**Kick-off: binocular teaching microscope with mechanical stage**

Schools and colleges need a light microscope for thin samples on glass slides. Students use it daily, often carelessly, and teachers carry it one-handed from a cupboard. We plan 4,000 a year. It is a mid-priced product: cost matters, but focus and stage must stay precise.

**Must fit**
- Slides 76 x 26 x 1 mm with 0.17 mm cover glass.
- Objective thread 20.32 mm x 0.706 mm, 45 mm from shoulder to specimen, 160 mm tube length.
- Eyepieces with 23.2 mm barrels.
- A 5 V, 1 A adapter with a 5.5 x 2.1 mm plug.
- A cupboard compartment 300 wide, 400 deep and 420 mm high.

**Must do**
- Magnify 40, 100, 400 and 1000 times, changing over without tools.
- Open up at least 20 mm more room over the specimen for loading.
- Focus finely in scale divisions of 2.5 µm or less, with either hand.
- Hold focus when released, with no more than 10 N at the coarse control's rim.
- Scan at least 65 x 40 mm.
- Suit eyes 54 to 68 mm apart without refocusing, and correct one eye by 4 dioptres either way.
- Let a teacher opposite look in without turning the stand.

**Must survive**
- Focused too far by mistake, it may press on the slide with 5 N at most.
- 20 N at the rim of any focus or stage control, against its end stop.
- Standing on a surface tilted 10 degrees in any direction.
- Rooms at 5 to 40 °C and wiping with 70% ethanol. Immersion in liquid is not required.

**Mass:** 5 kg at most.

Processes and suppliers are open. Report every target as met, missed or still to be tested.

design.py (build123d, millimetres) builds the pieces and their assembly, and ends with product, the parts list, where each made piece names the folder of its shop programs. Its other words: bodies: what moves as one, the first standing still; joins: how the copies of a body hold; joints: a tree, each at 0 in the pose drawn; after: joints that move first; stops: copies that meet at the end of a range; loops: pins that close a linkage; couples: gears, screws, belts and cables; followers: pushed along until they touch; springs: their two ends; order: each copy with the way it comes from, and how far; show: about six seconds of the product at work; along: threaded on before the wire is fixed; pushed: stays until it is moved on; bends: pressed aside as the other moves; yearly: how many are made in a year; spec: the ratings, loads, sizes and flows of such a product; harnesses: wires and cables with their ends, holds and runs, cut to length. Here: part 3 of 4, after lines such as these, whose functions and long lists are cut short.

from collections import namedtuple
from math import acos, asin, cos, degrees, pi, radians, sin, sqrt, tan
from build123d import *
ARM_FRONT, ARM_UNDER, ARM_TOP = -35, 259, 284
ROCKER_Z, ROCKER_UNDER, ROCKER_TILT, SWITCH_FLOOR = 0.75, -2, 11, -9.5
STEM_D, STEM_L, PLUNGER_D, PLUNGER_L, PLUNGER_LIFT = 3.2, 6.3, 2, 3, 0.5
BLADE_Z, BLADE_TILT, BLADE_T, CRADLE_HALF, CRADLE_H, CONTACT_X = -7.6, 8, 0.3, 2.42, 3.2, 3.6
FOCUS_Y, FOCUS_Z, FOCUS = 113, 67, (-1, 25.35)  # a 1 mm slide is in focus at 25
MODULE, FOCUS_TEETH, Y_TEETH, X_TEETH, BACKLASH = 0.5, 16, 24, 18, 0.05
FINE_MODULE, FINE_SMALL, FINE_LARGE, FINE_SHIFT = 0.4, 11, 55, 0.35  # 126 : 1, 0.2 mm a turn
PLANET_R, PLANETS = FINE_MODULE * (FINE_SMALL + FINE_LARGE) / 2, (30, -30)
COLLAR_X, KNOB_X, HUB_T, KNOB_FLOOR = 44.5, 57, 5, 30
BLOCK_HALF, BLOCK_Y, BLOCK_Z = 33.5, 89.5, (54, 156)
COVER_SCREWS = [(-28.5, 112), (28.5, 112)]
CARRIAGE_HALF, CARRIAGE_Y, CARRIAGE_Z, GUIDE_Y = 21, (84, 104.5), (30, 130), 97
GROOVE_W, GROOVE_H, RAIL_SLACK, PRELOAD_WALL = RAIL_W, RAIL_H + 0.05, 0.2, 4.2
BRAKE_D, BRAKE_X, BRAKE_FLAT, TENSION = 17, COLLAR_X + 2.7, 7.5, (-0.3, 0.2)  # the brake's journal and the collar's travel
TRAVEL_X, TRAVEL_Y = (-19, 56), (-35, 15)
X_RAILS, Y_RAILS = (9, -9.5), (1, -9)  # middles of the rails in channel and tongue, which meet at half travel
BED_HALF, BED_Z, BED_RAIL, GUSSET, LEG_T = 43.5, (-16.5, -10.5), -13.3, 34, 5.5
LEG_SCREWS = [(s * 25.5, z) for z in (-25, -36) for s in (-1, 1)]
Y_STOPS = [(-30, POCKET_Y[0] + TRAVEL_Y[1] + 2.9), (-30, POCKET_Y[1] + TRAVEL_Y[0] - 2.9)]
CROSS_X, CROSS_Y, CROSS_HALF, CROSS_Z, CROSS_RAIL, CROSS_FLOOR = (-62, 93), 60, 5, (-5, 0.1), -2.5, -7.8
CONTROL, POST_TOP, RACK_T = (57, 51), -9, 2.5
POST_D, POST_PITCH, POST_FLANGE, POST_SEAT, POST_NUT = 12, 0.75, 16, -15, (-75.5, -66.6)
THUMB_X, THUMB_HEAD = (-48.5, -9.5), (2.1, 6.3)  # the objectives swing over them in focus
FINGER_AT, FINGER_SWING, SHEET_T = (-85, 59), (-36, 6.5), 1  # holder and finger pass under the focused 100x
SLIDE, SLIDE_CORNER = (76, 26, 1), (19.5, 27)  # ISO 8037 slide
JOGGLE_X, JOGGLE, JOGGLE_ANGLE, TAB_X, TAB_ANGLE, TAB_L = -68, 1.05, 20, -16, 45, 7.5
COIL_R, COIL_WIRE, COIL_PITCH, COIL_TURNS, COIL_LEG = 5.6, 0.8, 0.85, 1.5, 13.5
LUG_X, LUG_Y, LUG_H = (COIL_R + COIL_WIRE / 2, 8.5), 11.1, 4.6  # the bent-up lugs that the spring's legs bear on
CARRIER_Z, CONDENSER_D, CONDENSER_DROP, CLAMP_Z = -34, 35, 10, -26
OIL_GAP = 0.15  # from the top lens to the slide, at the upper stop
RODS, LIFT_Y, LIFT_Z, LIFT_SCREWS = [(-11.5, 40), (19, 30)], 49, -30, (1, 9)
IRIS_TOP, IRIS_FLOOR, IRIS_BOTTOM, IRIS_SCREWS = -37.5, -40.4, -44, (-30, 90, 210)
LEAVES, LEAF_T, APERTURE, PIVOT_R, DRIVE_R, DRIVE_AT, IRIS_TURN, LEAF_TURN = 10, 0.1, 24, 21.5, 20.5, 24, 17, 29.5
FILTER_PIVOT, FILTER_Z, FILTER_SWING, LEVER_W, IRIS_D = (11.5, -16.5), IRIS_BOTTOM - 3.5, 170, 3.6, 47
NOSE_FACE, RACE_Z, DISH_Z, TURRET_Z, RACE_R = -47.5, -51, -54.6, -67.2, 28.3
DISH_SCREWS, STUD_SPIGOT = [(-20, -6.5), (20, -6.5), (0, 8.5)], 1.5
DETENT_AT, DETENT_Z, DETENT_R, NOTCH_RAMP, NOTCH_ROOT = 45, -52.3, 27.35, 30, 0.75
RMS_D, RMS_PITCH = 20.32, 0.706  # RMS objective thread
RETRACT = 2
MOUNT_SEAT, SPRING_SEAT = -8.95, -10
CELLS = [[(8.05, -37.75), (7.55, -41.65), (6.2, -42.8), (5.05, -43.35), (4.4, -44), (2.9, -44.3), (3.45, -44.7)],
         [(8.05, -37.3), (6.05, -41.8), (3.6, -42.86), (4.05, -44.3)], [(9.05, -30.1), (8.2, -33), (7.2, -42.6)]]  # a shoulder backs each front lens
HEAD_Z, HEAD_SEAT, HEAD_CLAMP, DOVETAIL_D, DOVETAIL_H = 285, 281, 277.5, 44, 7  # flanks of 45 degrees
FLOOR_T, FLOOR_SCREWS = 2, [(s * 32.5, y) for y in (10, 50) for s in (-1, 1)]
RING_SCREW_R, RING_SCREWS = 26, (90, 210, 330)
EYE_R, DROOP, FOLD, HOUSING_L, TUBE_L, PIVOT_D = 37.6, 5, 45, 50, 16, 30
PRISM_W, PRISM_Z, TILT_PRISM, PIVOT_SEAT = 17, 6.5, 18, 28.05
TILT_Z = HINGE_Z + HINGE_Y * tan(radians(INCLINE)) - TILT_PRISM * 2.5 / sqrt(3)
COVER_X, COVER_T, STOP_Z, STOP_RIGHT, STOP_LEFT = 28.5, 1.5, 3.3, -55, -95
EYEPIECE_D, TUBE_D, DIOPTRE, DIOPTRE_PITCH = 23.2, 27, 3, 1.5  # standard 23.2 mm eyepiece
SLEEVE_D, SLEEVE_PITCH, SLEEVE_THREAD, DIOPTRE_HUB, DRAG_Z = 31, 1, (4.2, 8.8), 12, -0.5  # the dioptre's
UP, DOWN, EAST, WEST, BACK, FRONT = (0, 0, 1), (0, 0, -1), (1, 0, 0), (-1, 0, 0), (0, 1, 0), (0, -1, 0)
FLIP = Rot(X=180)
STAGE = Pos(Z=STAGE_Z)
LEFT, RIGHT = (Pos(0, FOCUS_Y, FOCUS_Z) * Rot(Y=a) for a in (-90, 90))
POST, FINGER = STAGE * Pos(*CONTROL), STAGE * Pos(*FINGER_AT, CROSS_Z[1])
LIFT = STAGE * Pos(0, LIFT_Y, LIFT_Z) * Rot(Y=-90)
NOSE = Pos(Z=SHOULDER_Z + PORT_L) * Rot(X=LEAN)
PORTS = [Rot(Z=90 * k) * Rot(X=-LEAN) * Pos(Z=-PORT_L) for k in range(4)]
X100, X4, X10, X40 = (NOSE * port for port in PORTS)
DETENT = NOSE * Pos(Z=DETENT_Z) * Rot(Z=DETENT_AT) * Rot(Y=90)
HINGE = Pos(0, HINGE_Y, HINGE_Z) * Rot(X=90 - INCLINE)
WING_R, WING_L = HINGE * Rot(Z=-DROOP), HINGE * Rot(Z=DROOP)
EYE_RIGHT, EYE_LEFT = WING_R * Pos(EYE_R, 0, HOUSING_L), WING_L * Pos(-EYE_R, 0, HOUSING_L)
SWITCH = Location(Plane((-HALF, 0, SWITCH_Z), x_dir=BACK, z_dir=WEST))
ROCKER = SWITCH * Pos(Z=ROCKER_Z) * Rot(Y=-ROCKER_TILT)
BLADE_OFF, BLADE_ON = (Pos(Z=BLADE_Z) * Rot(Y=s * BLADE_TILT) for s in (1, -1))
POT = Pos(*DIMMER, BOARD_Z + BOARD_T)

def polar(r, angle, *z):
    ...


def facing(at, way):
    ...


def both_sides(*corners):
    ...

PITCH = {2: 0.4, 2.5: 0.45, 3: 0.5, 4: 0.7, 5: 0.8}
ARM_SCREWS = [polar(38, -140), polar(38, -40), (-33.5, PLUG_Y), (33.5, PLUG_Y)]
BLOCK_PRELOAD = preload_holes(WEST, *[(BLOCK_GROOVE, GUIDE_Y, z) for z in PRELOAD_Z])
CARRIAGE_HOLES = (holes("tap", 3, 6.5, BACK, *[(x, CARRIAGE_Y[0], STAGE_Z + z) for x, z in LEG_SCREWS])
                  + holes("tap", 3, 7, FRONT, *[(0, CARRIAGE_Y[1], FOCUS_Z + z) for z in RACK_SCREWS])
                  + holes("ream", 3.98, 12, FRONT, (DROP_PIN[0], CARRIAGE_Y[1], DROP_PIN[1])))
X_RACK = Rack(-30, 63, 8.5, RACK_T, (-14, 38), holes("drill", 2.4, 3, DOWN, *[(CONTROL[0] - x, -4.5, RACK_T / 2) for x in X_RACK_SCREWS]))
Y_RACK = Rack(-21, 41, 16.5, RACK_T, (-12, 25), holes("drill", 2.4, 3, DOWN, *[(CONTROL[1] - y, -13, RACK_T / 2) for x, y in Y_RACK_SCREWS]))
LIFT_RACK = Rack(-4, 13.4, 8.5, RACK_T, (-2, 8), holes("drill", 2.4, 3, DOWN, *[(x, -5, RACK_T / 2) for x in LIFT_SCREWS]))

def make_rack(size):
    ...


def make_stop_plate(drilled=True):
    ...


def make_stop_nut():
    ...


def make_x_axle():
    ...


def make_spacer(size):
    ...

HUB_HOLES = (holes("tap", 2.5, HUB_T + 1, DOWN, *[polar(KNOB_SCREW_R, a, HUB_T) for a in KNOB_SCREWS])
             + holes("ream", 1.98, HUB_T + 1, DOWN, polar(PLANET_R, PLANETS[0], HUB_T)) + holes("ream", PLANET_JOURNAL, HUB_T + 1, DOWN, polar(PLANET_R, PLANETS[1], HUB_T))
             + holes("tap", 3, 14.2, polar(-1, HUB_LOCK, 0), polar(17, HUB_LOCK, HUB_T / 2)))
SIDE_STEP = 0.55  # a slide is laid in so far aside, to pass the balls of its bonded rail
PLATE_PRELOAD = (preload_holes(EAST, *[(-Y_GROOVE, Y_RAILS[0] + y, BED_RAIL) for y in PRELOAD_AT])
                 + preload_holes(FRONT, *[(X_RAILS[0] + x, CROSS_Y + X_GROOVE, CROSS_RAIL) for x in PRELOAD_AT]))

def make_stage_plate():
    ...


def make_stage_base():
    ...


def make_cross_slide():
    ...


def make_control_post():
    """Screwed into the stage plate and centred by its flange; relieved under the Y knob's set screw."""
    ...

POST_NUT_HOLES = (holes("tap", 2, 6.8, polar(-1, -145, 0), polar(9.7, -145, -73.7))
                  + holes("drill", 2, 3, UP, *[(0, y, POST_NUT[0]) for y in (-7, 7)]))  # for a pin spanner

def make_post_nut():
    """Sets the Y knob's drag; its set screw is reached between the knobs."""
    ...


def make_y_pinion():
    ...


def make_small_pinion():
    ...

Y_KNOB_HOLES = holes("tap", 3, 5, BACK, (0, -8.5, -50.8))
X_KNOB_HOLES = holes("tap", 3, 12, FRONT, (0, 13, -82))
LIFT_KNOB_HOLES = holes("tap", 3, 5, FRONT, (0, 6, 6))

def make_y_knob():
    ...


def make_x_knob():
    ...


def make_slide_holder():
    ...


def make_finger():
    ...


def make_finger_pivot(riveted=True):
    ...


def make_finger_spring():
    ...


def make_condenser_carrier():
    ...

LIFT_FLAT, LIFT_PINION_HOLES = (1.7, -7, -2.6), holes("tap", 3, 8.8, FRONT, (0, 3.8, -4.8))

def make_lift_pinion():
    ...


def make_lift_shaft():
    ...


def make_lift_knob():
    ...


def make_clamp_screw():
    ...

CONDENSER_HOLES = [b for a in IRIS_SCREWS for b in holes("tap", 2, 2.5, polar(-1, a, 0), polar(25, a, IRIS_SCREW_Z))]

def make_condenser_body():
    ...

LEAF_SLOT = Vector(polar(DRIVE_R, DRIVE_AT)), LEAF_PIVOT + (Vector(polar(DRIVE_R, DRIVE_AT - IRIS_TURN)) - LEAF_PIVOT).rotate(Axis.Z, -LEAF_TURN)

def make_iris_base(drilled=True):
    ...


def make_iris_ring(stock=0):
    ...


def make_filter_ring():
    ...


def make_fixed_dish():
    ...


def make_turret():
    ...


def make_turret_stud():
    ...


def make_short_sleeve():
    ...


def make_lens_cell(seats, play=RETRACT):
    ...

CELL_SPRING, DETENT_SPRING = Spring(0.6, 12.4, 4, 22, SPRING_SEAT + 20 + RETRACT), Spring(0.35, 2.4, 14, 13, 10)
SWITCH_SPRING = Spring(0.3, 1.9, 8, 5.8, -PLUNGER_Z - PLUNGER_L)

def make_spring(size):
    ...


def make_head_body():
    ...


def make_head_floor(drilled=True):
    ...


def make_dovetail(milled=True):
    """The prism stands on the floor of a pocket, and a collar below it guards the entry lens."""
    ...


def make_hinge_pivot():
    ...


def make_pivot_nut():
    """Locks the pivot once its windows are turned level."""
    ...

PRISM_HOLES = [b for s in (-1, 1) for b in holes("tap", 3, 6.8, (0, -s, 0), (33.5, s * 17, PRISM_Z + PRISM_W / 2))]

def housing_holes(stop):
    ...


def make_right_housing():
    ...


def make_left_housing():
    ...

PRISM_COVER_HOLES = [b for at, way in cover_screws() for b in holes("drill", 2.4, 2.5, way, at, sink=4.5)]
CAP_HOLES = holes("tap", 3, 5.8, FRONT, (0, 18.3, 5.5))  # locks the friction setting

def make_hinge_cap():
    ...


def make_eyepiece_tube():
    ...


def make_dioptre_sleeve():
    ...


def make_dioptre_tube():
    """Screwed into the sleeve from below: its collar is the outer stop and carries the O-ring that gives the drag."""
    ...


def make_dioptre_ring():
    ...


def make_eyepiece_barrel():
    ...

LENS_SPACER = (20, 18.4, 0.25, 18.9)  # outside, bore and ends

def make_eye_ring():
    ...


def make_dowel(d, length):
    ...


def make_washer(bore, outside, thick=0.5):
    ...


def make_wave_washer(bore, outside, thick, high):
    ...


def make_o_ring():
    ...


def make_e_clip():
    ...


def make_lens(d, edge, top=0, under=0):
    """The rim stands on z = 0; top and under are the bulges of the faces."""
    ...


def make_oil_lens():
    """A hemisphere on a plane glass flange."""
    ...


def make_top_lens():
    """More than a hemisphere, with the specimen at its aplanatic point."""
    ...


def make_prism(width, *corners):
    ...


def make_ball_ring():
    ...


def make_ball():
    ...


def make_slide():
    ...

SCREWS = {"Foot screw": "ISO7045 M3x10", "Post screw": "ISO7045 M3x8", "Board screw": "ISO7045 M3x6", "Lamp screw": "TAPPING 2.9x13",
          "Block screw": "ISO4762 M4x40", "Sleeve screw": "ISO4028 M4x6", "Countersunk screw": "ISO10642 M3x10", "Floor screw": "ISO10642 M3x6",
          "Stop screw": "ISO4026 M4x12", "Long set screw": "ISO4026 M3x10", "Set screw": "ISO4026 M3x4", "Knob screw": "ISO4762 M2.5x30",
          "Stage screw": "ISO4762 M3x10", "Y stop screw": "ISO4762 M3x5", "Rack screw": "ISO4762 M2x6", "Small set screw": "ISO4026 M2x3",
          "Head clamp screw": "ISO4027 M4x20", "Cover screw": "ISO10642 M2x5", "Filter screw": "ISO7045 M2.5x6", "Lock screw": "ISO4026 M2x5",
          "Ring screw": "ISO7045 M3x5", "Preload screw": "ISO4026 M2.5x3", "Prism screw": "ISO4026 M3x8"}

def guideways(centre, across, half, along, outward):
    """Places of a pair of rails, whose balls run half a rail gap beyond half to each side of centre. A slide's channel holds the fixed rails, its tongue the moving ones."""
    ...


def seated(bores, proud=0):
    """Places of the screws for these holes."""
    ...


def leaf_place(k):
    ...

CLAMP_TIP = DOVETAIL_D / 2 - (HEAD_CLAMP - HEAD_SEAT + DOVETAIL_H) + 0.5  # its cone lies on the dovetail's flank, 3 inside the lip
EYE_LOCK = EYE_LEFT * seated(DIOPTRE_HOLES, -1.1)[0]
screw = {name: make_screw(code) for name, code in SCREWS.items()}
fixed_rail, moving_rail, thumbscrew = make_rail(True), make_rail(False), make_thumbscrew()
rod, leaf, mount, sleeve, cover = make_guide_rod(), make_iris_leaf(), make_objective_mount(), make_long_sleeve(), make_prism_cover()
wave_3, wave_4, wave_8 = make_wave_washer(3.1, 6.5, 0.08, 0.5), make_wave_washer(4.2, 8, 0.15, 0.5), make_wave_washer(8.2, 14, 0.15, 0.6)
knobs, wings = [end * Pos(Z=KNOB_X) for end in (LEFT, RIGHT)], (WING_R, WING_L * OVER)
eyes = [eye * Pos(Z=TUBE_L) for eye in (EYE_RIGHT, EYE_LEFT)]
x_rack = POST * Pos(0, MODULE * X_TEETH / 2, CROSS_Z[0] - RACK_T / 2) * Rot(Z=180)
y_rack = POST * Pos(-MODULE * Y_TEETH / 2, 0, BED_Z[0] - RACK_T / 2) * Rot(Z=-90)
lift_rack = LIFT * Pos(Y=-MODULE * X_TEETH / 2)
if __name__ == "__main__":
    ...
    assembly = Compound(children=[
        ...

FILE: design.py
        seated(CARRIAGE_HOLES, -9.5)[-1] * make_dowel(4, 20),  # Stop pin-1
        *[place * fixed_rail for place in guideways((0, GUIDE_Y, sum(BLOCK_Z) / 2), EAST, CARRIAGE_HALF, UP, 1)],  # Fixed rail
        *[place * moving_rail for place in guideways((0, GUIDE_Y, sum(CARRIAGE_Z) / 2), EAST, CARRIAGE_HALF, UP, -1)],  # Moving rail
        *[place * screw["Preload screw"] for place in seated(BLOCK_PRELOAD, 3 - PRELOAD_WALL)],  # Preload screw
        Pos(Z=BLOCK_Z[1]) * make_stop_plate(),  # Stop plate-1
        *[Pos(*at, BLOCK_Z[1] + 3) * screw["Countersunk screw"] for at in COVER_SCREWS],  # Countersunk screw
        Pos(0, GUIDE_Y, CARRIAGE_Z[1] + FOCUS[1] + 12) * screw["Stop screw"],  # Stop screw-1
        Pos(0, GUIDE_Y, BLOCK_Z[1] + 3) * make_stop_nut(),  # Stop nut-1

        STAGE * make_stage_base(),  # Stage base-1
        *[STAGE * facing((x, CARRIAGE_Y[0] - LEG_T, z), FRONT) * screw["Stage screw"] for x, z in LEG_SCREWS],  # Stage screw
        *[STAGE * Pos(*at, BED_Z[1]) * screw["Y stop screw"] for at in Y_STOPS],  # Y stop screw
        y_rack * make_rack(Y_RACK),  # Y rack-1
        *[y_rack * place * FLIP * screw["Rack screw"] for place in seated(Y_RACK.holes, -RACK_T)],  # Rack screw
        STAGE * make_stage_plate(),  # Stage plate-1
        *[STAGE * place * fixed_rail for place in guideways((0, Y_RAILS[0], BED_RAIL), EAST, BED_HALF, BACK, 1)],  # Fixed rail
        *[STAGE * place * moving_rail for place in guideways((0, Y_RAILS[1], BED_RAIL), EAST, BED_HALF, BACK, -1)],  # Moving rail
        STAGE * Pos(Y=CROSS_Y) * make_cross_slide(),  # Cross slide-1
        x_rack * make_rack(X_RACK),  # X rack-1
        *[x_rack * place * FLIP * screw["Rack screw"] for place in seated(X_RACK.holes, -RACK_T)],  # Rack screw
        *[STAGE * place * fixed_rail for place in guideways((X_RAILS[0], CROSS_Y, CROSS_RAIL), BACK, CROSS_HALF, EAST, 1)],  # Fixed rail
        *[STAGE * place * moving_rail for place in guideways((X_RAILS[1], CROSS_Y, CROSS_RAIL), BACK, CROSS_HALF, EAST, -1)],  # Moving rail
        *[STAGE * place * screw["Preload screw"] for place in seated(PLATE_PRELOAD, 3 - PRELOAD_WALL)],  # Preload screw
        POST * make_control_post(),  # Control post-1
        POST * make_y_pinion(),  # Y pinion-1
        POST * make_y_knob(),  # Y knob-1
        POST * seated(Y_KNOB_HOLES, 0.33)[0] * screw["Set screw"],  # Set screw-1
        POST * Pos(Z=POST_NUT[1]) * wave_8,  # Wave washer 8-1
        POST * make_post_nut(),  # Post nut-1
        POST * seated(POST_NUT_HOLES, -0.7)[0] * screw["Lock screw"],  # Lock screw-3
        POST * make_x_axle(),  # X axle-1
        POST * Pos(Z=POST_TOP + 1.9) * Rot(Z=90) * make_small_pinion(),  # Small pinion-1
        POST * Pos(Z=-76) * wave_4,  # Wave washer 4-1
        POST * make_x_knob(),  # X knob-1
        POST * seated(X_KNOB_HOLES, -1)[0] * screw["Long set screw"],  # Long set screw-3
        STAGE * Pos(Z=CROSS_Z[1]) * make_slide_holder(),  # Slide holder-1
        *[STAGE * Pos(x, CROSS_Y, CROSS_Z[1] + SHEET_T) * thumbscrew for x in THUMB_X],  # Thumbscrew
        FINGER * make_finger(),  # Finger-1
        FINGER * make_finger_pivot(),  # Finger pivot-1
        FINGER * Pos(Z=JOGGLE + SHEET_T + 0.76) * Rot(Z=180) * make_finger_spring(),  # Finger spring-1
        STAGE * Pos(*SLIDE_CORNER) * make_slide(),  # Glass slide-1

        STAGE * make_condenser_carrier(),  # Condenser carrier-1
        *[STAGE * Pos(*at, BED_Z[0]) * rod for at in RODS],  # Guide rod
        lift_rack * make_rack(LIFT_RACK),  # Condenser rack-1
        *[lift_rack * place * FLIP * screw["Rack screw"] for place in seated(LIFT_RACK.holes, -RACK_T)],  # Rack screw
        LIFT * Rot(Z=90) * make_lift_shaft(),  # Lift shaft-1
        LIFT * Rot(Z=90) * make_lift_pinion(),  # Lift pinion-1
        LIFT * Rot(Z=90) * seated(LIFT_PINION_HOLES, 1.9)[0] * screw["Set screw"],  # Set screw-2
        LIFT * Pos(Z=-GUSSET - 0.64) * make_e_clip(),  # E clip-1
        LIFT * Pos(Z=GUSSET) * wave_4,  # Wave washer 4-2
        LIFT * Pos(Z=GUSSET + 0.5) * make_lift_knob(),  # Lift knob-1
        LIFT * Pos(Z=GUSSET + 0.5) * seated(LIFT_KNOB_HOLES)[0] * screw["Set screw"],  # Set screw-3
        STAGE * facing((CONDENSER_D / 2 - 0.02, 0, CLAMP_Z), EAST) * make_clamp_screw(),  # Clamp screw-1
        STAGE * make_condenser_body(),  # Condenser body-1
        STAGE * Pos(Z=-OIL_GAP) * FLIP * make_top_lens(),  # Condenser top lens-1

        STAGE * Pos(Z=-15.5) * make_lens(30, 1.5, 3, 6),  # Condenser lens-1
        STAGE * make_iris_ring(),  # Iris ring-1
        *[leaf_place(k) * leaf for k in range(LEAVES)],  # Iris leaf
        STAGE * make_iris_base(),  # Iris base-1
        *[STAGE * place * screw["Small set screw"] for place in seated(CONDENSER_HOLES)],  # Small set screw
        STAGE * Pos(Z=IRIS_BOTTOM) * make_filter_ring(),  # Filter ring-1
        STAGE * Pos(*FILTER_PIVOT, FILTER_Z) * make_wave_washer(5.2, 8, 0.1, 0.5),  # Wave washer 5-1
        STAGE * Pos(*FILTER_PIVOT, FILTER_Z - 0.8) * make_washer(2.7, 8, 0.8),  # Filter washer-1
        STAGE * Pos(*FILTER_PIVOT, FILTER_Z - 0.8) * FLIP * screw["Filter screw"],  # Filter screw-1

        NOSE * make_fixed_dish(),  # Fixed dish-1
        *[NOSE * Pos(*at, NOSE_FACE + 4) * screw["Stage screw"] for at in DISH_SCREWS],  # Stage screw
        DETENT * Pos(Z=DETENT_R - 1.25 - DETENT_SPRING.fitted) * make_spring(DETENT_SPRING),  # Detent spring-1
        DETENT * Pos(Z=DETENT_R) * make_ball(),  # Detent ball-1
        NOSE * Pos(Z=RACE_Z) * make_ball_ring(),  # Ball ring-1
        NOSE * make_turret(),  # Turret-1
        NOSE * Pos(Z=TURRET_Z - 0.6) * wave_8,  # Wave washer 8-2
        NOSE * Pos(Z=DISH_Z) * make_turret_stud(),  # Turret stud-1
        *[port * mount for port in (X100, X40, X10, X4)],  # Objective mount
        *[port * sleeve for port in (X100, X40, X10)],  # Long sleeve
        X4 * make_short_sleeve(),  # Short sleeve-1
        X4 * Pos(Z=MOUNT_SEAT) * make_lens(10, 3, 0.9),  # Doublet 10-1
        X100 * Pos(Z=MOUNT_SEAT) * make_lens(10, 2, -0.64),  # Rear lens 100x-1
        X10 * make_lens_cell(CELLS[2], 0),  # Lens cell 10x-1
        X40 * make_lens_cell(CELLS[1]),  # Lens cell 40x-1
        X100 * make_lens_cell(CELLS[0]),  # Lens cell 100x-1
        *[port * Pos(Z=-20 - RETRACT) * make_spring(CELL_SPRING) for port in (X100, X40)],  # Objective spring
        *[port * Pos(Z=seats[0][1] + 0.06) * make_lens(8, 2.95, 1.2, 0.15) for port, seats in zip((X100, X40), CELLS)],  # Doublet 8
        X10 * Pos(Z=CELLS[2][0][1] + 0.04) * make_lens(9, 2.55, 1.56, 0.19),  # Doublet 9-1
        X40 * Pos(Z=CELLS[1][1][1] + 0.09) * make_lens(6, 2.7, 0.89, 0.12),  # Doublet 6-1
        X100 * Pos(Z=CELLS[0][1][1] + 0.06) * make_lens(7.5, 2.04, 1.48, 0.19),  # Doublet 7.5-1
        X100 * Pos(Z=CELLS[0][3][1]) * make_lens(5, 0.4, 1),  # Middle lens 100x-1
        X100 * Pos(Z=CELLS[0][-1][1]) * make_oil_lens(),  # Front lens 100x-1
        X40 * Pos(Z=CELLS[1][-1][1]) * make_lens(4, 1.2, 1),  # Front lens 40x-1

        Pos(Z=HEAD_SEAT) * make_dovetail(),  # Dovetail-1
        facing((CLAMP_TIP + 20, 0, HEAD_CLAMP), EAST) * screw["Head clamp screw"],  # Head clamp screw-1
        Pos(Z=TILT_Z) * FLIP * make_lens(18, 2.2, -0.24),  # Entry lens-1
        Pos(Z=TILT_Z) * Rot(Z=90) * make_prism(TILT_PRISM, (-TILT_PRISM / 2, 0), (TILT_PRISM / 2, 0), (TILT_PRISM / 2, TILT_PRISM * sqrt(3))),  # Inclining prism-1
        Pos(Z=HEAD_Z) * make_head_floor(),  # Head floor-1
        *[Pos(polar(RING_SCREW_R, a, HEAD_Z + FLOOR_T)) * screw["Ring screw"] for a in RING_SCREWS],  # Ring screw
        Pos(Z=HEAD_Z) * make_head_body(),  # Head body-1
        *[Pos(*at, HEAD_Z) * FLIP * screw["Floor screw"] for at in FLOOR_SCREWS],  # Floor screw
        HINGE * make_hinge_pivot(),  # Hinge pivot-1
        HINGE * make_pivot_nut(),  # Pivot nut-1
        HINGE * Pos(Z=-2) * make_lens(20, 3, 0.46),  # Corrector lens-1
        wings[0] * make_right_housing(),  # Right housing-1
        wings[1] * make_left_housing(),  # Left housing-1
        *[wing * seated(housing_holes(a))[0] * screw["Set screw"] for wing, a in zip(wings, (STOP_RIGHT, -STOP_LEFT))],  # Set screw
        WING_R * Pos(-PRISM_W / 2, 0, PRISM_Z) * make_prism(PRISM_W, (0, 0), (EYE_R, 0), (EYE_R + PRISM_W, PRISM_W), (0, PRISM_W)),  # Splitter prism-1
        WING_R * Pos(EYE_R, 0, PRISM_Z + PRISM_W) * make_prism(PRISM_W, *both_sides((PRISM_W / 2, 0), (PRISM_W / 2, PRISM_W))),  # Path block-1
        WING_L * Rot(Z=180) * Pos(-PRISM_W / 2, 0, HOUSING_L - PRISM_Z - PRISM_W)
        * make_prism(PRISM_W, (0, 0), (EYE_R, 0), (EYE_R + PRISM_W, PRISM_W), (PRISM_W, PRISM_W)),  # Rhomboid prism-1
        *[wing * place * screw["Prism screw"] for wing in wings for place in seated(PRISM_HOLES, -0.5)],  # Prism screw
        *[wing * cover for wing in wings],  # Prism cover
        *[wing * place * screw["Cover screw"] for wing in wings for place in seated(PRISM_COVER_HOLES)],  # Cover screw
        *[Pos(*at, ARM_TOP) * screw["Cover screw"] for at in ARM_SCREWS],  # Cover screw
        HINGE * Pos(Z=HOUSING_L) * make_wave_washer(29, 34.6, 0.4, 1.7),  # Hinge washer-1
        HINGE * Pos(Z=HOUSING_L) * make_hinge_cap(),  # Hinge cap-1
        HINGE * Pos(Z=HOUSING_L) * seated(CAP_HOLES, -0.3)[0] * screw["Set screw"],  # Set screw-6
        EYE_RIGHT * make_eyepiece_tube(),  # Eyepiece tube-1
        EYE_LEFT * make_dioptre_sleeve(),  # Dioptre sleeve-1
        EYE_LEFT * make_dioptre_tube(),  # Dioptre tube-1
        EYE_LEFT * Pos(Z=DRAG_Z) * make_o_ring(),  # Drag ring-1
        EYE_LEFT * make_dioptre_ring(),  # Dioptre ring-1
        EYE_LOCK * screw["Lock screw"],  # Lock screw-4
        *[eye * make_eyepiece_barrel() for eye in eyes],  # Eyepiece barrel
        *[eye * Pos(Z=-2) * make_lens(20, 1.6, 3.65) for eye in eyes],  # Field lens
        *[eye * make_spacer(LENS_SPACER) for eye in eyes],  # Lens spacer
        *[eye * Pos(Z=18.96) * make_lens(20, 5.4, 2.97, 0.36) for eye in eyes],  # Eye lens
        *[eye * make_eye_ring() for eye in eyes],  # Eye ring
    ])


# ---------------------------------------------------------------- the product
def made(material, finish, *names, **more):
    return {name: {"folder": name.lower().replace(" ", "_"), "material": material, "finish": finish, **more} for name in names}


def thread(male, d, pitch, z0, z1, on=Location()):
    return {"male": male, "d": d, "pitch": pitch, "from": point(on, 0, 0, z0), "to": point(on, 0, 0, z1)}


def glass(name):
    return {"bought": name, "material": "glass", "finish": "clear"}


def wave(name):
    return {"bought": "wave spring washer " + name, "material": "spring steel", "finish": "bright steel", "flexible": True}


def point(place, *at):
    return list((place * Pos(*at)).position)


def way(place, sign=1):
    return list(Plane(place).z_dir * sign)


def copies(text):
    """'Hub: 1 2, Foot' gives Hub-1, Hub-2 and Foot-1."""
    items = [item.partition(":") for item in text.split(",")]
    return [f"{name.strip()}-{k}" for name, _, numbers in items for k in numbers.split() or "1"]


def joint(name, kind, on, place, span=None, **more):
    return {"name": name, "type": kind, "on": on, "moves": name, "at": point(place), "axis": way(place), **({"range": list(span)} if span else {}), **more}


def put(text, side=None, travel=30, **more):
    return {"put": [text] if text[0] == "@" else copies(text), **({"from": list(side), "travel": travel} if side else {}), **more}


def act(name, moved, start, end, grip, at, by, curve):
    return {"act": name, "joint": moved, "from": start, "to": end, "grip": grip, "at": at, "hold": "Frame-1", "by": by, "curve": curve, "source": "worked"}


CAST, ALU, PROFILE, BRASS, STEEL = "aluminium A380", "aluminium 6061-T6", "aluminium 6063-T6", "brass C360", "free-cutting steel 11SMnPb30"
WHITE, BLACK, ANODISED, BLACK_PLASTIC = "#ececec paint", "#1c1c1c paint", "#1c1c1c anodised", "black plastic"
RISE, Y_RATE, X_RATE = (pi * MODULE * count / 360 for count in (FOCUS_TEETH, Y_TEETH, X_TEETH))  # mm a degree
MESH, DIOPTRE_TURN = FINE_SMALL / FINE_LARGE, [s * 360 * DIOPTRE / DIOPTRE_PITCH for s in (-1, 1)]
THREADS = {
    "Focus sleeve": [thread(True, 16, 1, BLOCK_HALF, BRAKE_X - 1.5)], "Tension collar": [thread(False, 16, 1, -3, 2.5)], "Stop nut": [thread(False, 4, 0.7, 0, 3)],
    "Sleeve screw": [thread(True, 4, 0.7, -4.8, 0)], "Head clamp screw": [thread(True, 4, 0.7, -18.5, 0)],
    "Control post": [thread(True, 8, POST_PITCH, POST_NUT[0], -64.5), thread(True, POST_D, POST_PITCH, POST_SEAT + 1.2, POST_TOP)],
    "Stage plate": [thread(False, POST_D, POST_PITCH, POST_SEAT, POST_TOP + 1.5, Pos(*CONTROL))],
    "Post nut": [thread(False, 8, POST_PITCH, *POST_NUT)], "Thumbscrew": [thread(True, 3, 0.5, -6, -1)],
    "Cross slide": [thread(False, 3, 0.5, *CROSS_Z, Pos(X=x)) for x in THUMB_X],
    "Guide rod": [thread(True, 4, 0.7, 1.2, 5.5)], "Stage base": [thread(False, 4, 0.7, *BED_Z, Pos(*at)) for at in RODS],
    "Clamp screw": [thread(True, 3, 0.5, 0, 6)], "Condenser carrier": [thread(False, 3, 0.5, 17.5, 21, facing((0, 0, CLAMP_Z), EAST))],
    "Fixed dish": [thread(False, 5, 0.8, DISH_Z + STUD_SPIGOT, NOSE_FACE)], "Turret stud": [thread(True, 5, 0.8, STUD_SPIGOT + 1.4, 7)],
    "Turret": [thread(False, RMS_D, RMS_PITCH, 0, 5, port) for port in PORTS],
    "Objective mount": [thread(True, RMS_D, RMS_PITCH, 1.2, 4.5), thread(True, 19, 0.5, -6.5, -2.7)],
    "Long sleeve": [thread(False, 19, 0.5, -7.5, -1.5)], "Short sleeve": [thread(False, 19, 0.5, -7.5, -1.5)],
    "Pivot nut": [thread(False, 28, 1, -11, -7)], "Hinge cap": [thread(False, 28, 1, 1.7, 9)],
    "Hinge pivot": [thread(True, 28, 1, -11.5, -6.6), thread(True, 28, 1, HOUSING_L + 1.4, HOUSING_L + 8)],
    "Right housing": [thread(False, TUBE_D, 1, HOUSING_L - 4.6, HOUSING_L, Pos(X=EYE_R))], "Left housing": [thread(False, SLEEVE_D, SLEEVE_PITCH, 0, 4.6, Pos(X=EYE_R))],
    "Eyepiece tube": [thread(True, TUBE_D, 1, -4.4, -1.3)],
    "Dioptre sleeve": [thread(True, SLEEVE_D, SLEEVE_PITCH, -4.4, -1.3), thread(False, TUBE_D, DIOPTRE_PITCH, *SLEEVE_THREAD)],
    "Dioptre tube": [thread(True, TUBE_D, DIOPTRE_PITCH, 3.5, DIOPTRE_HUB)],
    "Eyepiece barrel": [thread(True, 26, 0.5, 20.6, 23.4)], "Eye ring": [thread(False, 26, 0.5, 20, 23.8)]}
PIECES = {
    **made(CAST, WHITE, "Frame", "Head body"),
    **made(CAST, BLACK, "Stage base", "Stage plate", "Condenser carrier", "Right housing", "Left housing", "Iris base"),
    **made(PROFILE, ANODISED, "Focus block", "Carriage", "Cross slide", "Lens spacer"),
    **made(ALU, ANODISED, "Y knob", "X knob", "Lift knob", "Condenser body", "Long sleeve", "Short sleeve", "Hinge cap",
           "Eyepiece tube", "Dioptre tube", "Dioptre ring", "Post nut", "Eyepiece barrel", "Eye ring", "Dovetail"),
    **made("FR4", "green", "Driver board"), **made(ALU, "aluminium", "Heat post"), **made("aluminium 5052-H32", ANODISED, "Head floor"),
    **made(BRASS, "brass", "Focus sleeve", "Hub", "Fine pinion", "Planet wheel", "Focus rack", "X rack", "Y rack", "Condenser rack", "Control post",
           "Objective mount", "Pivot nut", "Foot bush", "Shaft bush", "Knob insert"), **made("brass C260", "brass", "Keyed washer"),
    **made(BRASS, "#1c1c1c black oxide", "Fixed dish", "Hinge pivot", "Dioptre sleeve"),
    **made(BRASS, "chrome", "Turret", "Stop nut", "Thumbscrew", "Lens cell 10x", "Lens cell 40x", "Lens cell 100x"), **made("alloy steel 42CrMo4", "nickel", "Clamp screw"),
    **made(STEEL, "nickel", "Y pinion", "Turret stud"), **made(STEEL, "blackened steel", "Focus pinion", "Small pinion", "Lift pinion", "Planet pinion", "Brake gear", "Guide rod", "Lift shaft"),
    **made("stainless steel 303", "stainless steel", "X axle"), **made("stainless steel 420", "stainless steel", "Fine shaft"),
    **made("stainless steel 304", "stainless steel", "Slide holder", "Finger"), **made("stainless steel 304", "stainless steel", "Finger pivot", set=True),
    **made("aluminium 5052-H32", "aluminium", "Bottom plate"), **made("steel DC01", WHITE, "Stop plate"), **made("aluminium 5052-H32", WHITE, "Arm cover"),
    **made("spring steel", "blackened steel", "Iris leaf", "Finger spring"), **made("spring steel", "bright steel", "Detent spring", "Objective spring"),
    **made("ABS", BLACK_PLASTIC, "Coarse knob", "Fine knob", "Tension collar", "Fixed collar", "Dimmer wheel", "Prism cover", "Filter ring"),
    **made("ABS", "#555865 plastic", "Lamp housing"), **made("zinc", "#606060 paint", "Iris ring"),
    **made("acetal (POM)", "white plastic", "Planet gear"), **made("ABS", "#d4d4d6 plastic", "Arm plug"), **made("rubber NBR", "black rubber", "Foot"),
    **{name: {"bought": code} for name, code in SCREWS.items()},
    **{name: {"bought": SCREWS[name], "finish": "stainless steel"} for name in ("Block screw", "Stage screw", "Stop screw", "Cover screw")},
    "Filter screw": {"bought": SCREWS["Filter screw"], "finish": "blackened steel"},
    "Standoff": {"bought": "STANDOFF M3x5"},  # round and self-clinching
    "Sleeve screw": {"bought": "dog point set screw M4 x 6, ISO 4028", "material": "steel", "finish": "blackened steel"},
    "Head clamp screw": {"bought": "cone point set screw M4 x 20, ISO 4027", "material": "steel", "finish": "blackened steel"},
    "Filter washer": {"bought": "large plain washer 2.7 x 8 x 0.8, DIN 9021", "material": "steel", "finish": "blackened steel"}, "Drag ring": {"bought": "ORING 25x1.5"},
    "Stop pin": {"bought": "hardened dowel pin 4 m6 x 20, steel, ISO 8734", "material": "hardened steel, 60 HRC", "finish": "ground steel", "grams": 1.97},
    "Gear pin": {"bought": "ISO2338 2x24"}, "E clip": {"bought": "DIN6799 3.2"},
    "Wave washer 3": wave("3 x 6.5 x 0.08, for 3 mm shaft, 10 N"), "Wave washer 4": wave("4 x 8 x 0.15, for 4 mm shaft, 30 N"), "Detent ball": {"bought": "BALL 2.5"},
    "Wave washer 8": wave("8 x 14 x 0.15, for 8 mm shaft, 25 N"), "Tension washer": wave("20 x 28 x 0.4, for 20 mm shaft, 90 N"),
    "Hinge washer": wave("for bearing 6202, 34.6 x 29 x 0.4, 60 N"), "Wave washer 5": wave("5 x 8 x 0.1, for 5 mm shaft, 10 N"),
    **{name: {"bought": "linear ball guideway rail 3 x 2.5 x 100, hardened V, " + kind, "material": "steel", "finish": "bright steel"}
       for name, kind in (("Fixed rail", "with ten caged 2.5 mm balls between end stops"), ("Moving rail", "plain"))},
    "Ball ring": {"bought": "thrust ball and cage assembly 56.4 x 61.5 x 2", "material": "steel", "finish": "bright steel"},
    "Power socket": {"bought": "JACK 5.5x2.1"},
    "LED": {"bought": "white LED 3 W 3.2 V 700 mA on 20 mm aluminium star", "material": "aluminium", "finish": "white plastic"},
    **{name: {"bought": "miniature snap-in rocker switch, 1-pole, 3 A, 3 N", "material": material, "finish": finish} for name, material, finish in (
        ("Switch housing", "pa66", BLACK_PLASTIC), ("Switch rocker", "pa66", BLACK_PLASTIC), ("Switch spring", "spring steel", "bright steel"),
        ("Switch plunger", "pa66", "white plastic"), ("Switch blade", "brass C260", "brass"))},
    **{name: {"bought": "upright board potentiometer, 1k linear, 6 mm D shaft", "material": "zinc steel", "finish": "zinc steel", "grams": 2} for name in ("Potentiometer body", "Potentiometer shaft")},
    "Diffuser": glass("ground glass diffuser 32 x 1.7"), "Collector lens": glass("aspheric collector lens 32 mm, f 25 mm"),
    "Condenser top lens": glass("condenser lens 14 mm, hyperhemisphere, f 13.5 mm"), "Condenser lens": glass("condenser lens 30 mm, biconvex, f 28.7 mm"),
    "Doublet 10": glass("achromatic doublet 10 mm, f 31 mm"), "Doublet 8": glass("achromatic doublet 8 mm, f 16 mm, coated 400-700 nm"),
    "Doublet 6": glass("achromatic doublet 6 mm, f 12 mm, coated 400-700 nm"),
    "Doublet 7.5": glass("achromatic doublet 7.5 mm, f 12 mm, coated 400-700 nm"), "Doublet 9": glass("achromatic doublet 9 mm, f 16 mm, coated 400-700 nm"),
    "Front lens 40x": glass("front lens 4 mm, plano-convex, f 4.8 mm"), "Front lens 100x": glass("front lens 3.4 mm, flanged hemisphere, f 2.3 mm"),
    "Middle lens 100x": glass("objective lens 5 mm, plano-convex, f 7 mm"), "Rear lens 100x": glass("objective lens 10 mm, plano-concave, f -38 mm"),
    "Entry lens": glass("tube length corrector lens 18 mm, plano-concave, f -327 mm"), "Corrector lens": glass("tube length corrector lens 20 mm, plano-convex, f 210 mm"),
    "Inclining prism": glass("60 degree deviating prism 18 mm, silvered back"), "Path block": glass("path equalising prism, 17 mm cube"),
    "Splitter prism": glass("lateral beam splitter prism 17 mm, 50 : 50"), "Rhomboid prism": glass("rhomboid prism 17 mm"),
    "Field lens": glass("singlet lens 20 mm, plano-convex, f 30 mm, glass"), "Eye lens": glass("achromatic doublet 20 mm, f 40 mm, coated 400-700 nm"),
    "Glass slide": {**glass("microscope slide 76 x 26 x 1"), "prop": True}}
LEAF_NAMES = [f"leaf {k + 1}" for k in range(LEAVES)]
EYEPIECE = "Eyepiece barrel: {0}, Field lens: {0}, Lens spacer: {0}, Eye lens: {0}, Eye ring: {0}"

product = {
    "name": "Binocular compound microscope with mechanical stage",
    "yearly": 4000,
    "pieces": {name: {**piece, **({"threads": THREADS[name]} if name in THREADS else {})} for name, piece in PIECES.items()},
    "bodies": {name: copies(text) for name, text in {
        "frame": "Frame", "switch": "Switch rocker, Switch spring", "plunger": "Switch plunger", "blade": "Switch blade", "dimmer": "Potentiometer shaft, Dimmer wheel",
        "coarse": "Focus pinion, Hub: 1 2, Long set screw: 1 2, Coarse knob: 1 2, Knob screw: 1 2 3 4 5 6, Gear pin, Shaft bush: 1 2 3 4",
        "fine": "Fine shaft, Fine pinion, Fine knob: 1 2, Knob insert: 1 2, Wave washer 3: 1 2, Lock screw: 1 2",
        "first planet": "Planet gear", "second planet": "Planet pinion, Planet wheel", "brake": "Brake gear", "tension": "Tension collar",
        "focus": "Carriage, Focus rack, Countersunk screw: 1 2, Stop pin, Moving rail: 1 2, Stage base, Stage screw: 1 2 3 4, Y stop screw: 1 2,"
                 "Y rack, Rack screw: 1 2, Moving rail: 3 4, Guide rod: 1 2",
        "stage y": "Stage plate, Fixed rail: 3 4 5 6, Preload screw: 4 5 6 7 8 9 10 11, Control post, Wave washer 8: 1, Post nut, Lock screw: 3",
        "stage x": "Cross slide, X rack, Rack screw: 3 4, Moving rail: 5 6, Slide holder, Thumbscrew: 1 2, Finger spring",
        "y knob": "Y pinion, Y knob, Set screw: 1", "x knob": "X axle, Small pinion: 1, X knob, Long set screw: 3, Wave washer 4: 1",
        "finger": "Finger, Finger pivot", "slide": "Glass slide",
        "lift knob": "Lift shaft, Lift pinion, E clip, Wave washer 4: 2, Lift knob, Set screw: 2 3",
        "condenser": "Condenser carrier, Condenser rack, Rack screw: 5 6, Clamp screw, Condenser body, Condenser top lens, Condenser lens,"
                     "Iris base, Small set screw: 1 2 3, Wave washer 5, Filter washer, Filter screw",
        "iris": "Iris ring", **{name: f"Iris leaf: {k + 1}" for k, name in enumerate(LEAF_NAMES)}, "filter": "Filter ring",
        "turret": "Turret, Ball ring, Objective mount: 2 3 4, Long sleeve: 2 3, Short sleeve, Doublet 10, Lens cell 10x, Doublet 9, Objective spring: 2",
        "detent": "Detent ball", "oil objective": "Objective mount, Long sleeve, Objective spring, Rear lens 100x",
        "tip 100x": "Lens cell 100x, Doublet 8: 1, Doublet 7.5, Middle lens 100x, Front lens 100x", "tip 40x": "Lens cell 40x, Doublet 8: 2, Doublet 6, Front lens 40x",
        "head": "Dovetail, Inclining prism, Entry lens, Head floor, Ring screw: 1 2 3, Head body, Floor screw: 1 2 3 4, Hinge pivot, Pivot nut, Corrector lens,"
                "Hinge washer, Hinge cap, Set screw: 6",
        "right wing": "Right housing, Set screw: 4, Prism screw: 1 2, Splitter prism, Path block, Prism cover: 1, Cover screw: 1 2 3 4, Eyepiece tube",
        "left wing": "Left housing, Set screw: 5, Prism screw: 3 4, Rhomboid prism, Prism cover: 2, Cover screw: 5 6 7 8, Dioptre sleeve",
        "dioptre": "Dioptre ring, Dioptre tube, Drag ring", "eyepiece lock": "Lock screw: 4", "right eyepiece": EYEPIECE.format(1), "left eyepiece": EYEPIECE.format(2)}.items()},
    "joins": [[copy, *copies(base), kind] for kind, pairs in {
        "press": [("Standoff: 1 2 3", "Bottom plate"), ("Dimmer wheel", "Potentiometer shaft"),  # the wheel is a push fit, captive in its slot
                  ("Fine pinion", "Fine shaft"), ("Stop pin", "Carriage"), ("Small pinion", "X axle"), ("Gear pin", "Hub"), ("Planet wheel", "Planet pinion"),
                  ("Shaft bush: 1 2", "Focus pinion"), ("Knob insert: 1", "Fine knob: 1"), ("Knob insert: 2", "Fine knob: 2")],
        "snap": [("Switch housing", "Frame")], "solder": [("Potentiometer body", "Driver board")], "stake": [("Finger pivot", "Finger")],
        "glue": [("Diffuser, Collector lens", "Lamp housing"), ("Fixed rail: 1", "Focus block"), ("Moving rail: 1 2", "Carriage"), ("Moving rail: 3 4", "Stage base"),
                 ("Fixed rail: 4 5", "Stage plate"), ("Moving rail: 5 6", "Cross slide"), ("Condenser top lens, Condenser lens", "Condenser body"),
                 ("Doublet 10", "Objective mount: 4"), ("Doublet 9", "Lens cell 10x"), ("Doublet 8: 2, Doublet 6, Front lens 40x", "Lens cell 40x"),
                 ("Doublet 8: 1, Doublet 7.5, Middle lens 100x, Front lens 100x", "Lens cell 100x"), ("Rear lens 100x", "Objective mount"),
                 ("Inclining prism", "Dovetail"), ("Entry lens", "Inclining prism"), ("Corrector lens", "Hinge pivot"), ("Splitter prism", "Right housing"),
                 ("Path block", "Splitter prism"), ("Rhomboid prism", "Left housing"), ("Fixed collar", "Focus sleeve"),
                 ("Shaft bush: 3", "Coarse knob: 1"), ("Shaft bush: 4", "Coarse knob: 2"), ("Dioptre ring", "Dioptre tube"), ("Arm plug", "Frame"),
                 # thread locker
                 ("Preload screw: 1 2 3, Sleeve screw", "Focus block"), ("Preload screw: 4 5 6 7 8 9 10 11, Control post", "Stage plate"), ("Turret stud", "Fixed dish"),
                 ("Set screw: 4", "Right housing"), ("Set screw: 5", "Left housing"), ("Filter screw", "Iris base"), ("Pivot nut", "Hinge pivot"), ("Power socket", "Frame")],
    }.items() for text, base in pairs for copy in copies(text)],
    "joints": [
        joint("switch", "hinge", "frame", ROCKER * Rot(X=-90), (0, 2 * ROCKER_TILT), holds_by=copies("Switch plunger, Switch blade")),
        joint("plunger", "slide", "switch", ROCKER * Pos(Z=-STEM_L), (0, PLUNGER_LIFT)),
        joint("blade", "hinge", "frame", SWITCH * BLADE_OFF * Rot(X=90), (0, 2 * BLADE_TILT)),
        joint("dimmer", "hinge", "frame", POT * FLIP, (0, 300)),
        # The coarse knob carries the planets. Turned by hand, it drags the locked train round and the brake gear slips under its washer.
        # Turned by the fine knob, the planets walk round the standing brake gear and take knob and pinion with them, 1 : 126.
        joint("coarse", "hinge", "frame", LEFT, [z / RISE for z in FOCUS], holds_by=copies("Keyed washer, Brake gear")),
        joint("tension", "screw", "frame", LEFT * Pos(Z=COLLAR_X), [360 * z for z in TENSION], pitch=1),
        joint("fine", "hinge", "coarse", LEFT, holds_by=copies("Wave washer 3, Coarse knob")),
        *[joint(name, "hinge", "coarse", LEFT * Pos(polar(PLANET_R, a, KNOB_X + 8))) for name, a in zip(("first planet", "second planet"), PLANETS)],
        joint("brake", "hinge", "coarse", LEFT * Pos(Z=COLLAR_X + 7)),
        joint("focus", "slide", "frame", Pos(0, GUIDE_Y, 100), FOCUS),
        joint("stage y", "slide", "focus", STAGE * facing((0, 0, BED_RAIL), BACK), TRAVEL_Y),
        joint("stage x", "slide", "stage y", STAGE * facing((0, CROSS_Y, CROSS_RAIL), EAST), TRAVEL_X),
        joint("y knob", "hinge", "stage y", POST * Pos(Z=-40), [y / Y_RATE for y in TRAVEL_Y], holds_by=copies("Wave washer 8, Y knob")),
        joint("x knob", "hinge", "stage y", POST * Pos(Z=-40) * FLIP, [x / X_RATE for x in TRAVEL_X], holds_by=copies("Wave washer 4, Control post")),
        joint("finger", "hinge", "stage x", FINGER, FINGER_SWING),
        joint("slide", "slide", "stage x", STAGE * facing((-18, 14, 0.5), FRONT), (0, 120), loose=True, after={"finger": FINGER_SWING[0]}),
        joint("lift knob", "hinge", "focus", LIFT, (-CONDENSER_DROP / X_RATE, 0), holds_by=copies("Wave washer 4: 2, Stage base")),
        joint("condenser", "slide", "focus", STAGE * Pos(*RODS[0], LIFT_Z), (-CONDENSER_DROP, 0)),
        joint("iris", "hinge", "condenser", STAGE * Pos(Z=IRIS_TOP - 1), (-IRIS_TURN, 0)),
        *[joint(name, "hinge", "condenser", leaf_place(k) * Pos(X=PIVOT_R), (0, LEAF_TURN)) for k, name in enumerate(LEAF_NAMES)],
        joint("filter", "hinge", "condenser", STAGE * Pos(*FILTER_PIVOT, IRIS_BOTTOM - 1) * FLIP, (0, FILTER_SWING), holds_by=copies("Wave washer 5, Filter ring")),
        joint("turret", "hinge", "frame", NOSE * Pos(Z=TURRET_Z), holds_by=copies("Detent ball, Turret")),
        joint("detent", "slide", "frame", DETENT * Pos(Z=DETENT_R), (-0.4, 0)),
        joint("oil objective", "screw", "turret", X100 * FLIP, (0, 360 * 7), pitch=RMS_PITCH, comes_out=True),  # all four unscrew so
        joint("tip 100x", "slide", "oil objective", X100 * Pos(Z=-30), (0, RETRACT)),
        joint("tip 40x", "slide", "turret", X40 * Pos(Z=-30), (0, RETRACT)),
        joint("head", "hinge", "frame", Pos(Z=HEAD_CLAMP), holds_by=copies("Head clamp screw, Dovetail")),  # turned with its screw eased and the wings spread
        joint("right wing", "hinge", "head", HINGE * FLIP, (0, FOLD), holds_by=copies("Hinge pivot, Right housing")),
        joint("left wing", "hinge", "head", HINGE, (0, FOLD), holds_by=copies("Hinge washer, Left housing")),
        joint("dioptre", "screw", "left wing", EYE_LEFT, DIOPTRE_TURN, pitch=DIOPTRE_PITCH, holds_by=copies("Drag ring, Dioptre sleeve")),
        joint("right eyepiece", "slide", "right wing", EYE_RIGHT, (0, 20), comes_out=True),
        joint("eyepiece lock", "screw", "dioptre", EYE_LOCK, (0, 360 * 16), pitch=PITCH[2], comes_out=True),
        joint("left eyepiece", "slide", "dioptre", EYE_LEFT, (0, 20), comes_out=True, after={"eyepiece lock": 720}, holds_by="hand")],  # let go, it slides back to its shoulder
    "couples": [{"follows": follows, "drive": drive, "ratio": ratio, "between": copies(pair)} for follows, drive, ratio, pair in (
        ("focus", "coarse", RISE, "Focus rack, Focus pinion"), ("first planet", "fine", -MESH, "Planet gear, Fine pinion"),
        ("second planet", "first planet", -MESH, "Planet wheel, Planet gear"), ("brake", "second planet", -MESH, "Brake gear, Planet pinion"),
        ("stage y", "y knob", Y_RATE, "Y rack, Y pinion"), ("stage x", "x knob", X_RATE, "X rack, Small pinion"),
        ("condenser", "lift knob", X_RATE, "Condenser rack, Lift pinion"))],
    "loops": [{"between": [name, "iris"], "type": "slot", "at": point(leaf_place(k), *LEAF_SLOT[0]), "axis": UP,
               "along": list((LEAF_SLOT[1] - LEAF_SLOT[0]).rotate(Axis.Z, 360 * k / LEAVES).normalized())} for k, name in enumerate(LEAF_NAMES)],
    "followers": [{"joint": "detent", "between": copies("Detent ball, Turret"), "toward": 1},
                  {"joint": "blade", "between": copies("Switch blade, Switch rocker"), "pushed": True},  # a free blade snaps over ahead of the stem
                  {"joint": "plunger", "between": copies("Switch plunger, Switch blade"), "toward": -1}],
    "stops": [{"joint": name, "at": at, "between": copies(pair)} for name, ends, pairs in (
        ("switch", (0, 2 * ROCKER_TILT), ["Switch rocker, Switch housing"] * 2), ("blade", (0, 2 * BLADE_TILT), ["Switch blade, Switch housing"] * 2),
        ("focus", FOCUS, ("Stop pin, Focus sleeve", "Carriage, Stop screw")),  # the screw is set half a turn past focus
        ("tension", [360 * z for z in TENSION], ("Tension collar, Frame", "Tension collar, Focus sleeve")),
        ("stage y", TRAVEL_Y, ("Stage plate, Y stop screw: 2", "Stage plate, Y stop screw: 1")),
        ("stage x", TRAVEL_X, ["Rack screw: 3, Stage plate"] * 2), ("finger", FINGER_SWING, ["Finger, Slide holder"] * 2),
        ("condenser", (-CONDENSER_DROP, 0), ("Condenser carrier, Guide rod", "Condenser carrier, Stage base")),
        ("iris", (-IRIS_TURN, 0), ["Iris ring, Condenser body"] * 2), ("filter", (0, FILTER_SWING), ["Filter ring, Iris base"] * 2),
        ("tip 100x", (0, RETRACT), ("Lens cell 100x, Long sleeve", "Lens cell 100x, Objective mount")),
        ("tip 40x", (0, RETRACT), ("Lens cell 40x, Long sleeve: 2", "Lens cell 40x, Objective mount: 2")),
        ("right wing", (0, FOLD), ["Set screw: 4, Hinge pivot"] * 2), ("left wing", (0, FOLD), ["Set screw: 5, Hinge pivot"] * 2),
        ("dioptre", DIOPTRE_TURN, ("Dioptre ring, Dioptre sleeve", "Dioptre tube, Dioptre sleeve")),
        ("right eyepiece", [0], ["Eyepiece barrel, Eyepiece tube"]), ("left eyepiece", [0], ["Eyepiece barrel: 2, Dioptre ring"]))
        for at, pair in zip(ends, pairs)],
    "bends": [copies("Tension washer, Tension collar")],
    "springs": [
        {"copy": "Switch spring-1", "from": ["switch", point(ROCKER)], "to": ["plunger", point(ROCKER, 0, 0, -SWITCH_SPRING.fitted)]},
        {"copy": "Finger spring-1", "from": ["stage x", point(FINGER, COIL_R, LUG_Y, 4.4)], "to": ["finger", point(FINGER, -COIL_R, LUG_Y, 2.6)]},
        {"copy": "Detent spring-1", "from": ["frame", point(DETENT, 0, 0, DETENT_R - 1.25 - DETENT_SPRING.fitted)], "to": ["detent", point(DETENT, 0, 0, DETENT_R - 1.25)]},
        *[{"copy": f"Objective spring-{k}", "from": [tip, point(port, 0, 0, -20 - RETRACT)], "to": [mount, point(port, 0, 0, SPRING_SEAT)]}
          for k, tip, mount, port in ((1, "tip 100x", "oil objective", X100), (2, "tip 40x", "turret", X40))]],
    "order": [
        put("Frame"), {"group": "block", "steps": [put("Focus block"), put("Fixed rail: 1", EAST, 10)]},
        put("@block", path=[[0, -38, 0], [0, 0, 10], [0, -150, 0]]), put("Block screw: 1 2 3 4 5 6", FRONT, 50),
        {"group": "sleeve", "steps": [put("Focus sleeve"), put("Brake gear", EAST, 120), put("Keyed washer", path=[[1.4, 0, 0], [0, -0.5, 0], [120, 0, 0]]),
                                      put("Tension washer", EAST, 120), put("Tension collar", EAST, 120)]},
        {"group": "pinion", "steps": [put("Focus pinion"), put("Shaft bush: 1", WEST), put("Shaft bush: 2", EAST)]},
        put("@sleeve", WEST, 110), put("Sleeve screw", DOWN, 60), put("@pinion", WEST, 125),
        {"group": "carriage", "steps": [put("Carriage"), put("Moving rail: 1", WEST), put("Moving rail: 2", EAST), put("Focus rack, Stop pin", BACK), put("Countersunk screw: 1 2", BACK)]},

        put("@carriage", path=[[SIDE_STEP, 0, 0], [0, -28, 0], [0, 0, 30], [0, -150, 0]]), put("Fixed rail: 2", DOWN, 160), put("Preload screw: 1 2 3", EAST),
        {"group": "gear hub", "steps": [put("Hub"), put("Gear pin", WEST), put("Planet pinion", EAST), put("Planet wheel", WEST)]},
        put("@gear hub", WEST), put("Fixed collar", EAST), put("Hub: 2", EAST),
        *[put(f"Long set screw: {k}", way(end * seated(HUB_HOLES)[-1]), 14) for k, end in ((1, LEFT), (2, RIGHT))],
        {"group": "fine shaft", "steps": [put("Fine shaft"), put("Fine pinion", WEST)]}, put("Planet gear", WEST), put("@fine shaft", WEST, 190),
        *[step for k, side, screws in ((1, WEST, "1 2 3"), (2, EAST, "4 5 6")) for step in (
            {"group": f"coarse knob {k}", "steps": [put(f"Coarse knob: {k}"), put(f"Shaft bush: {k + 2}", side)]},
            {"group": f"fine knob {k}", "steps": [put(f"Knob insert: {k}"), put(f"Fine knob: {k}", side)]},
            *[put(name, side, 50) for name in (f"@coarse knob {k}", f"Knob screw: {screws}", f"Wave washer 3: {k}", f"@fine knob {k}")])],
        put("Lock screw: 1 2", BACK, 18),
        put("Stop plate", FRONT, 50), put("Countersunk screw: 3 4, Stop screw", UP, 15), put("Stop nut", UP, 15),
        {"group": "lamp housing", "steps": [put("Lamp housing"), put("Diffuser", UP), put("Collector lens", DOWN, 40)]},
        put("@lamp housing", UP, 45), put("Lamp screw: 1 2", DOWN, 60), put("Switch housing, Switch rocker, Switch spring, Switch plunger, Switch blade", WEST), put("Power socket", BACK),
        {"group": "board", "steps": [put("Driver board"), put("Potentiometer body, Potentiometer shaft", UP), put("Dimmer wheel", UP)]},
        {"group": "bottom", "steps": [put("Bottom plate"), put("Standoff: 1 2 3", DOWN), put("Heat post", UP), put("Post screw", DOWN), put("LED", UP),
                                      put("@board", UP, 60), put("Board screw: 1 2 3 4 5", UP)]},
        put("@bottom", path=[[0, 0, -1.6], [-9, 0, 0], [0, 0, -60]]), *[put(name + ": 1 2 3 4", DOWN) for name in ("Foot", "Foot bush", "Foot screw")],
        {"group": "stage base", "steps": [
            put("Stage base"), put("Moving rail: 3", WEST), put("Moving rail: 4", EAST), put("Y stop screw: 1 2", UP), put("Y rack", DOWN), put("Rack screw: 1 2", DOWN),
            put("Lift pinion", DOWN), put("Lift shaft", EAST, 90), put("E clip", DOWN), put("Wave washer 4: 2", WEST), put("Lift knob", WEST),
            put("Set screw: 3", BACK), put("Set screw: 2", DOWN)]},
        put("@stage base", FRONT, 140), put("Stage screw: 1 2 3 4", FRONT, 150),
        {"group": "x axle", "steps": [put("X axle"), put("Small pinion", UP)]},
        {"group": "post", "steps": [put("Control post"), put("@x axle", UP, 90)]},
        {"group": "post nut", "steps": [put("Post nut"), put("Lock screw: 3", way(seated(POST_NUT_HOLES)[0]))]},
        {"group": "cross slide", "steps": [put("Cross slide"), put("Moving rail: 5", FRONT), put("Moving rail: 6", BACK), put("X rack", DOWN), put("Rack screw: 3 4", DOWN)]},
        {"group": "stage", "steps": [
            put("Stage plate"), put("Fixed rail: 4", WEST, 10), put("Fixed rail: 5", path=[[0, 5, 0], [0, 0, 20]]), put("@post", DOWN),
            put("@cross slide", path=[[0, SIDE_STEP, 0], [0, 0, 30]]), put("Fixed rail: 6", EAST, 120), put("Preload screw: 8 9 10 11", BACK),
            put("Y pinion", DOWN, 80), put("Y knob", DOWN, 50), put("Set screw", FRONT),
            put("Wave washer 8", DOWN), put("@post nut", DOWN), put("Wave washer 4", DOWN), put("X knob", DOWN), put("Long set screw: 3", BACK)]},
        put("@stage", path=[[SIDE_STEP, 0, 0], [0, 0, 12], [130, 0, 0]]), put("Fixed rail: 3", FRONT, 120), put("Preload screw: 4 5 6 7", WEST),
        {"group": "holder", "steps": [put("Slide holder"), put("Finger", DOWN), put("Finger spring", UP), put("Finger pivot", UP)]},
        put("@holder", UP, 12), put("Thumbscrew: 1 2", UP, 12),
        {"group": "iris", "steps": [put("Iris base"), *[put(f"Iris leaf: {k + 1}", UP, 10) for k in range(LEAVES)], put("Iris ring", UP)]},
        {"group": "condenser", "steps": [
            put("Condenser body"), put("Condenser top lens", DOWN, 50), put("Condenser lens", DOWN, 40), put("@iris", DOWN),
            *[put(f"Small set screw: {k + 1}", polar(1, a, 0)) for k, a in enumerate(IRIS_SCREWS)],
            put("Filter ring", DOWN), put("Wave washer 5", DOWN), put("Filter washer", DOWN), put("Filter screw", DOWN)]},
        {"group": "carrier", "steps": [put("Condenser carrier"), put("Condenser rack", BACK), put("Rack screw: 5 6", EAST), put("@condenser", DOWN, 40), put("Clamp screw", EAST)]},
        put("@carrier", path=[[0, 0, -17], [0, -110, 0]]), *[put(f"Guide rod: {k + 1}", path=[[0, 0, -26], [6 * x, -30, 0]]) for k, (x, y) in enumerate(RODS)],
        {"group": "nosepiece", "steps": [put("Fixed dish"), put("Ball ring", way(NOSE, -1)), put("Detent spring", way(DETENT)), put("Detent ball", way(DETENT)),
                                         *[put(name, way(NOSE, -1)) for name in ("Turret", "Wave washer 8: 2", "Turret stud")]]},
        put("@nosepiece", way(NOSE, -1), 20), put("Stage screw: 5 6 7", way(NOSE), 15),
        put("Arm plug", UP), put("Arm cover", UP), put("Cover screw: 9 10 11 12", UP),
        *[{"group": cell, "steps": [put(cell), *[put(lens, way(port, -1 if "Front" in lens else 1)) for lens in lenses]]} for port, cell, *lenses in (
            (X100, "Lens cell 100x", "Front lens 100x", "Middle lens 100x", "Doublet 7.5", "Doublet 8: 1"),
            (X40, "Lens cell 40x", "Front lens 40x", "Doublet 6", "Doublet 8: 2"), (X10, "Lens cell 10x", "Doublet 9"))],
        *[step for name, port, sleeve, *inside in (
            ("100x", X100, "Long sleeve: 1", "@Lens cell 100x", "Objective spring: 1", "Objective mount: 1", "Rear lens 100x"),
            ("40x", X40, "Long sleeve: 2", "@Lens cell 40x", "Objective spring: 2", "Objective mount: 2"),
            ("10x", X10, "Long sleeve: 3", "@Lens cell 10x", "Objective mount: 3"), ("4x", X4, "Short sleeve", "Objective mount: 4", "Doublet 10"))
          for step in ({"group": name, "steps": [put(sleeve), *[put(piece, way(port), 45) for piece in inside]]}, put("@" + name, way(port, -1), 8))],
        {"group": "head floor", "steps": [put("Dovetail"), put("Inclining prism", UP), put("Entry lens", DOWN), put("Head floor", UP), put("Ring screw: 1 2 3", UP)]},
        {"group": "splitter", "steps": [put("Splitter prism"), put("Path block", way(HINGE))]},
        {"group": "dioptre", "steps": [put("Dioptre tube"), put("Drag ring", way(HINGE, -1)), put("Dioptre sleeve", way(HINGE))]},
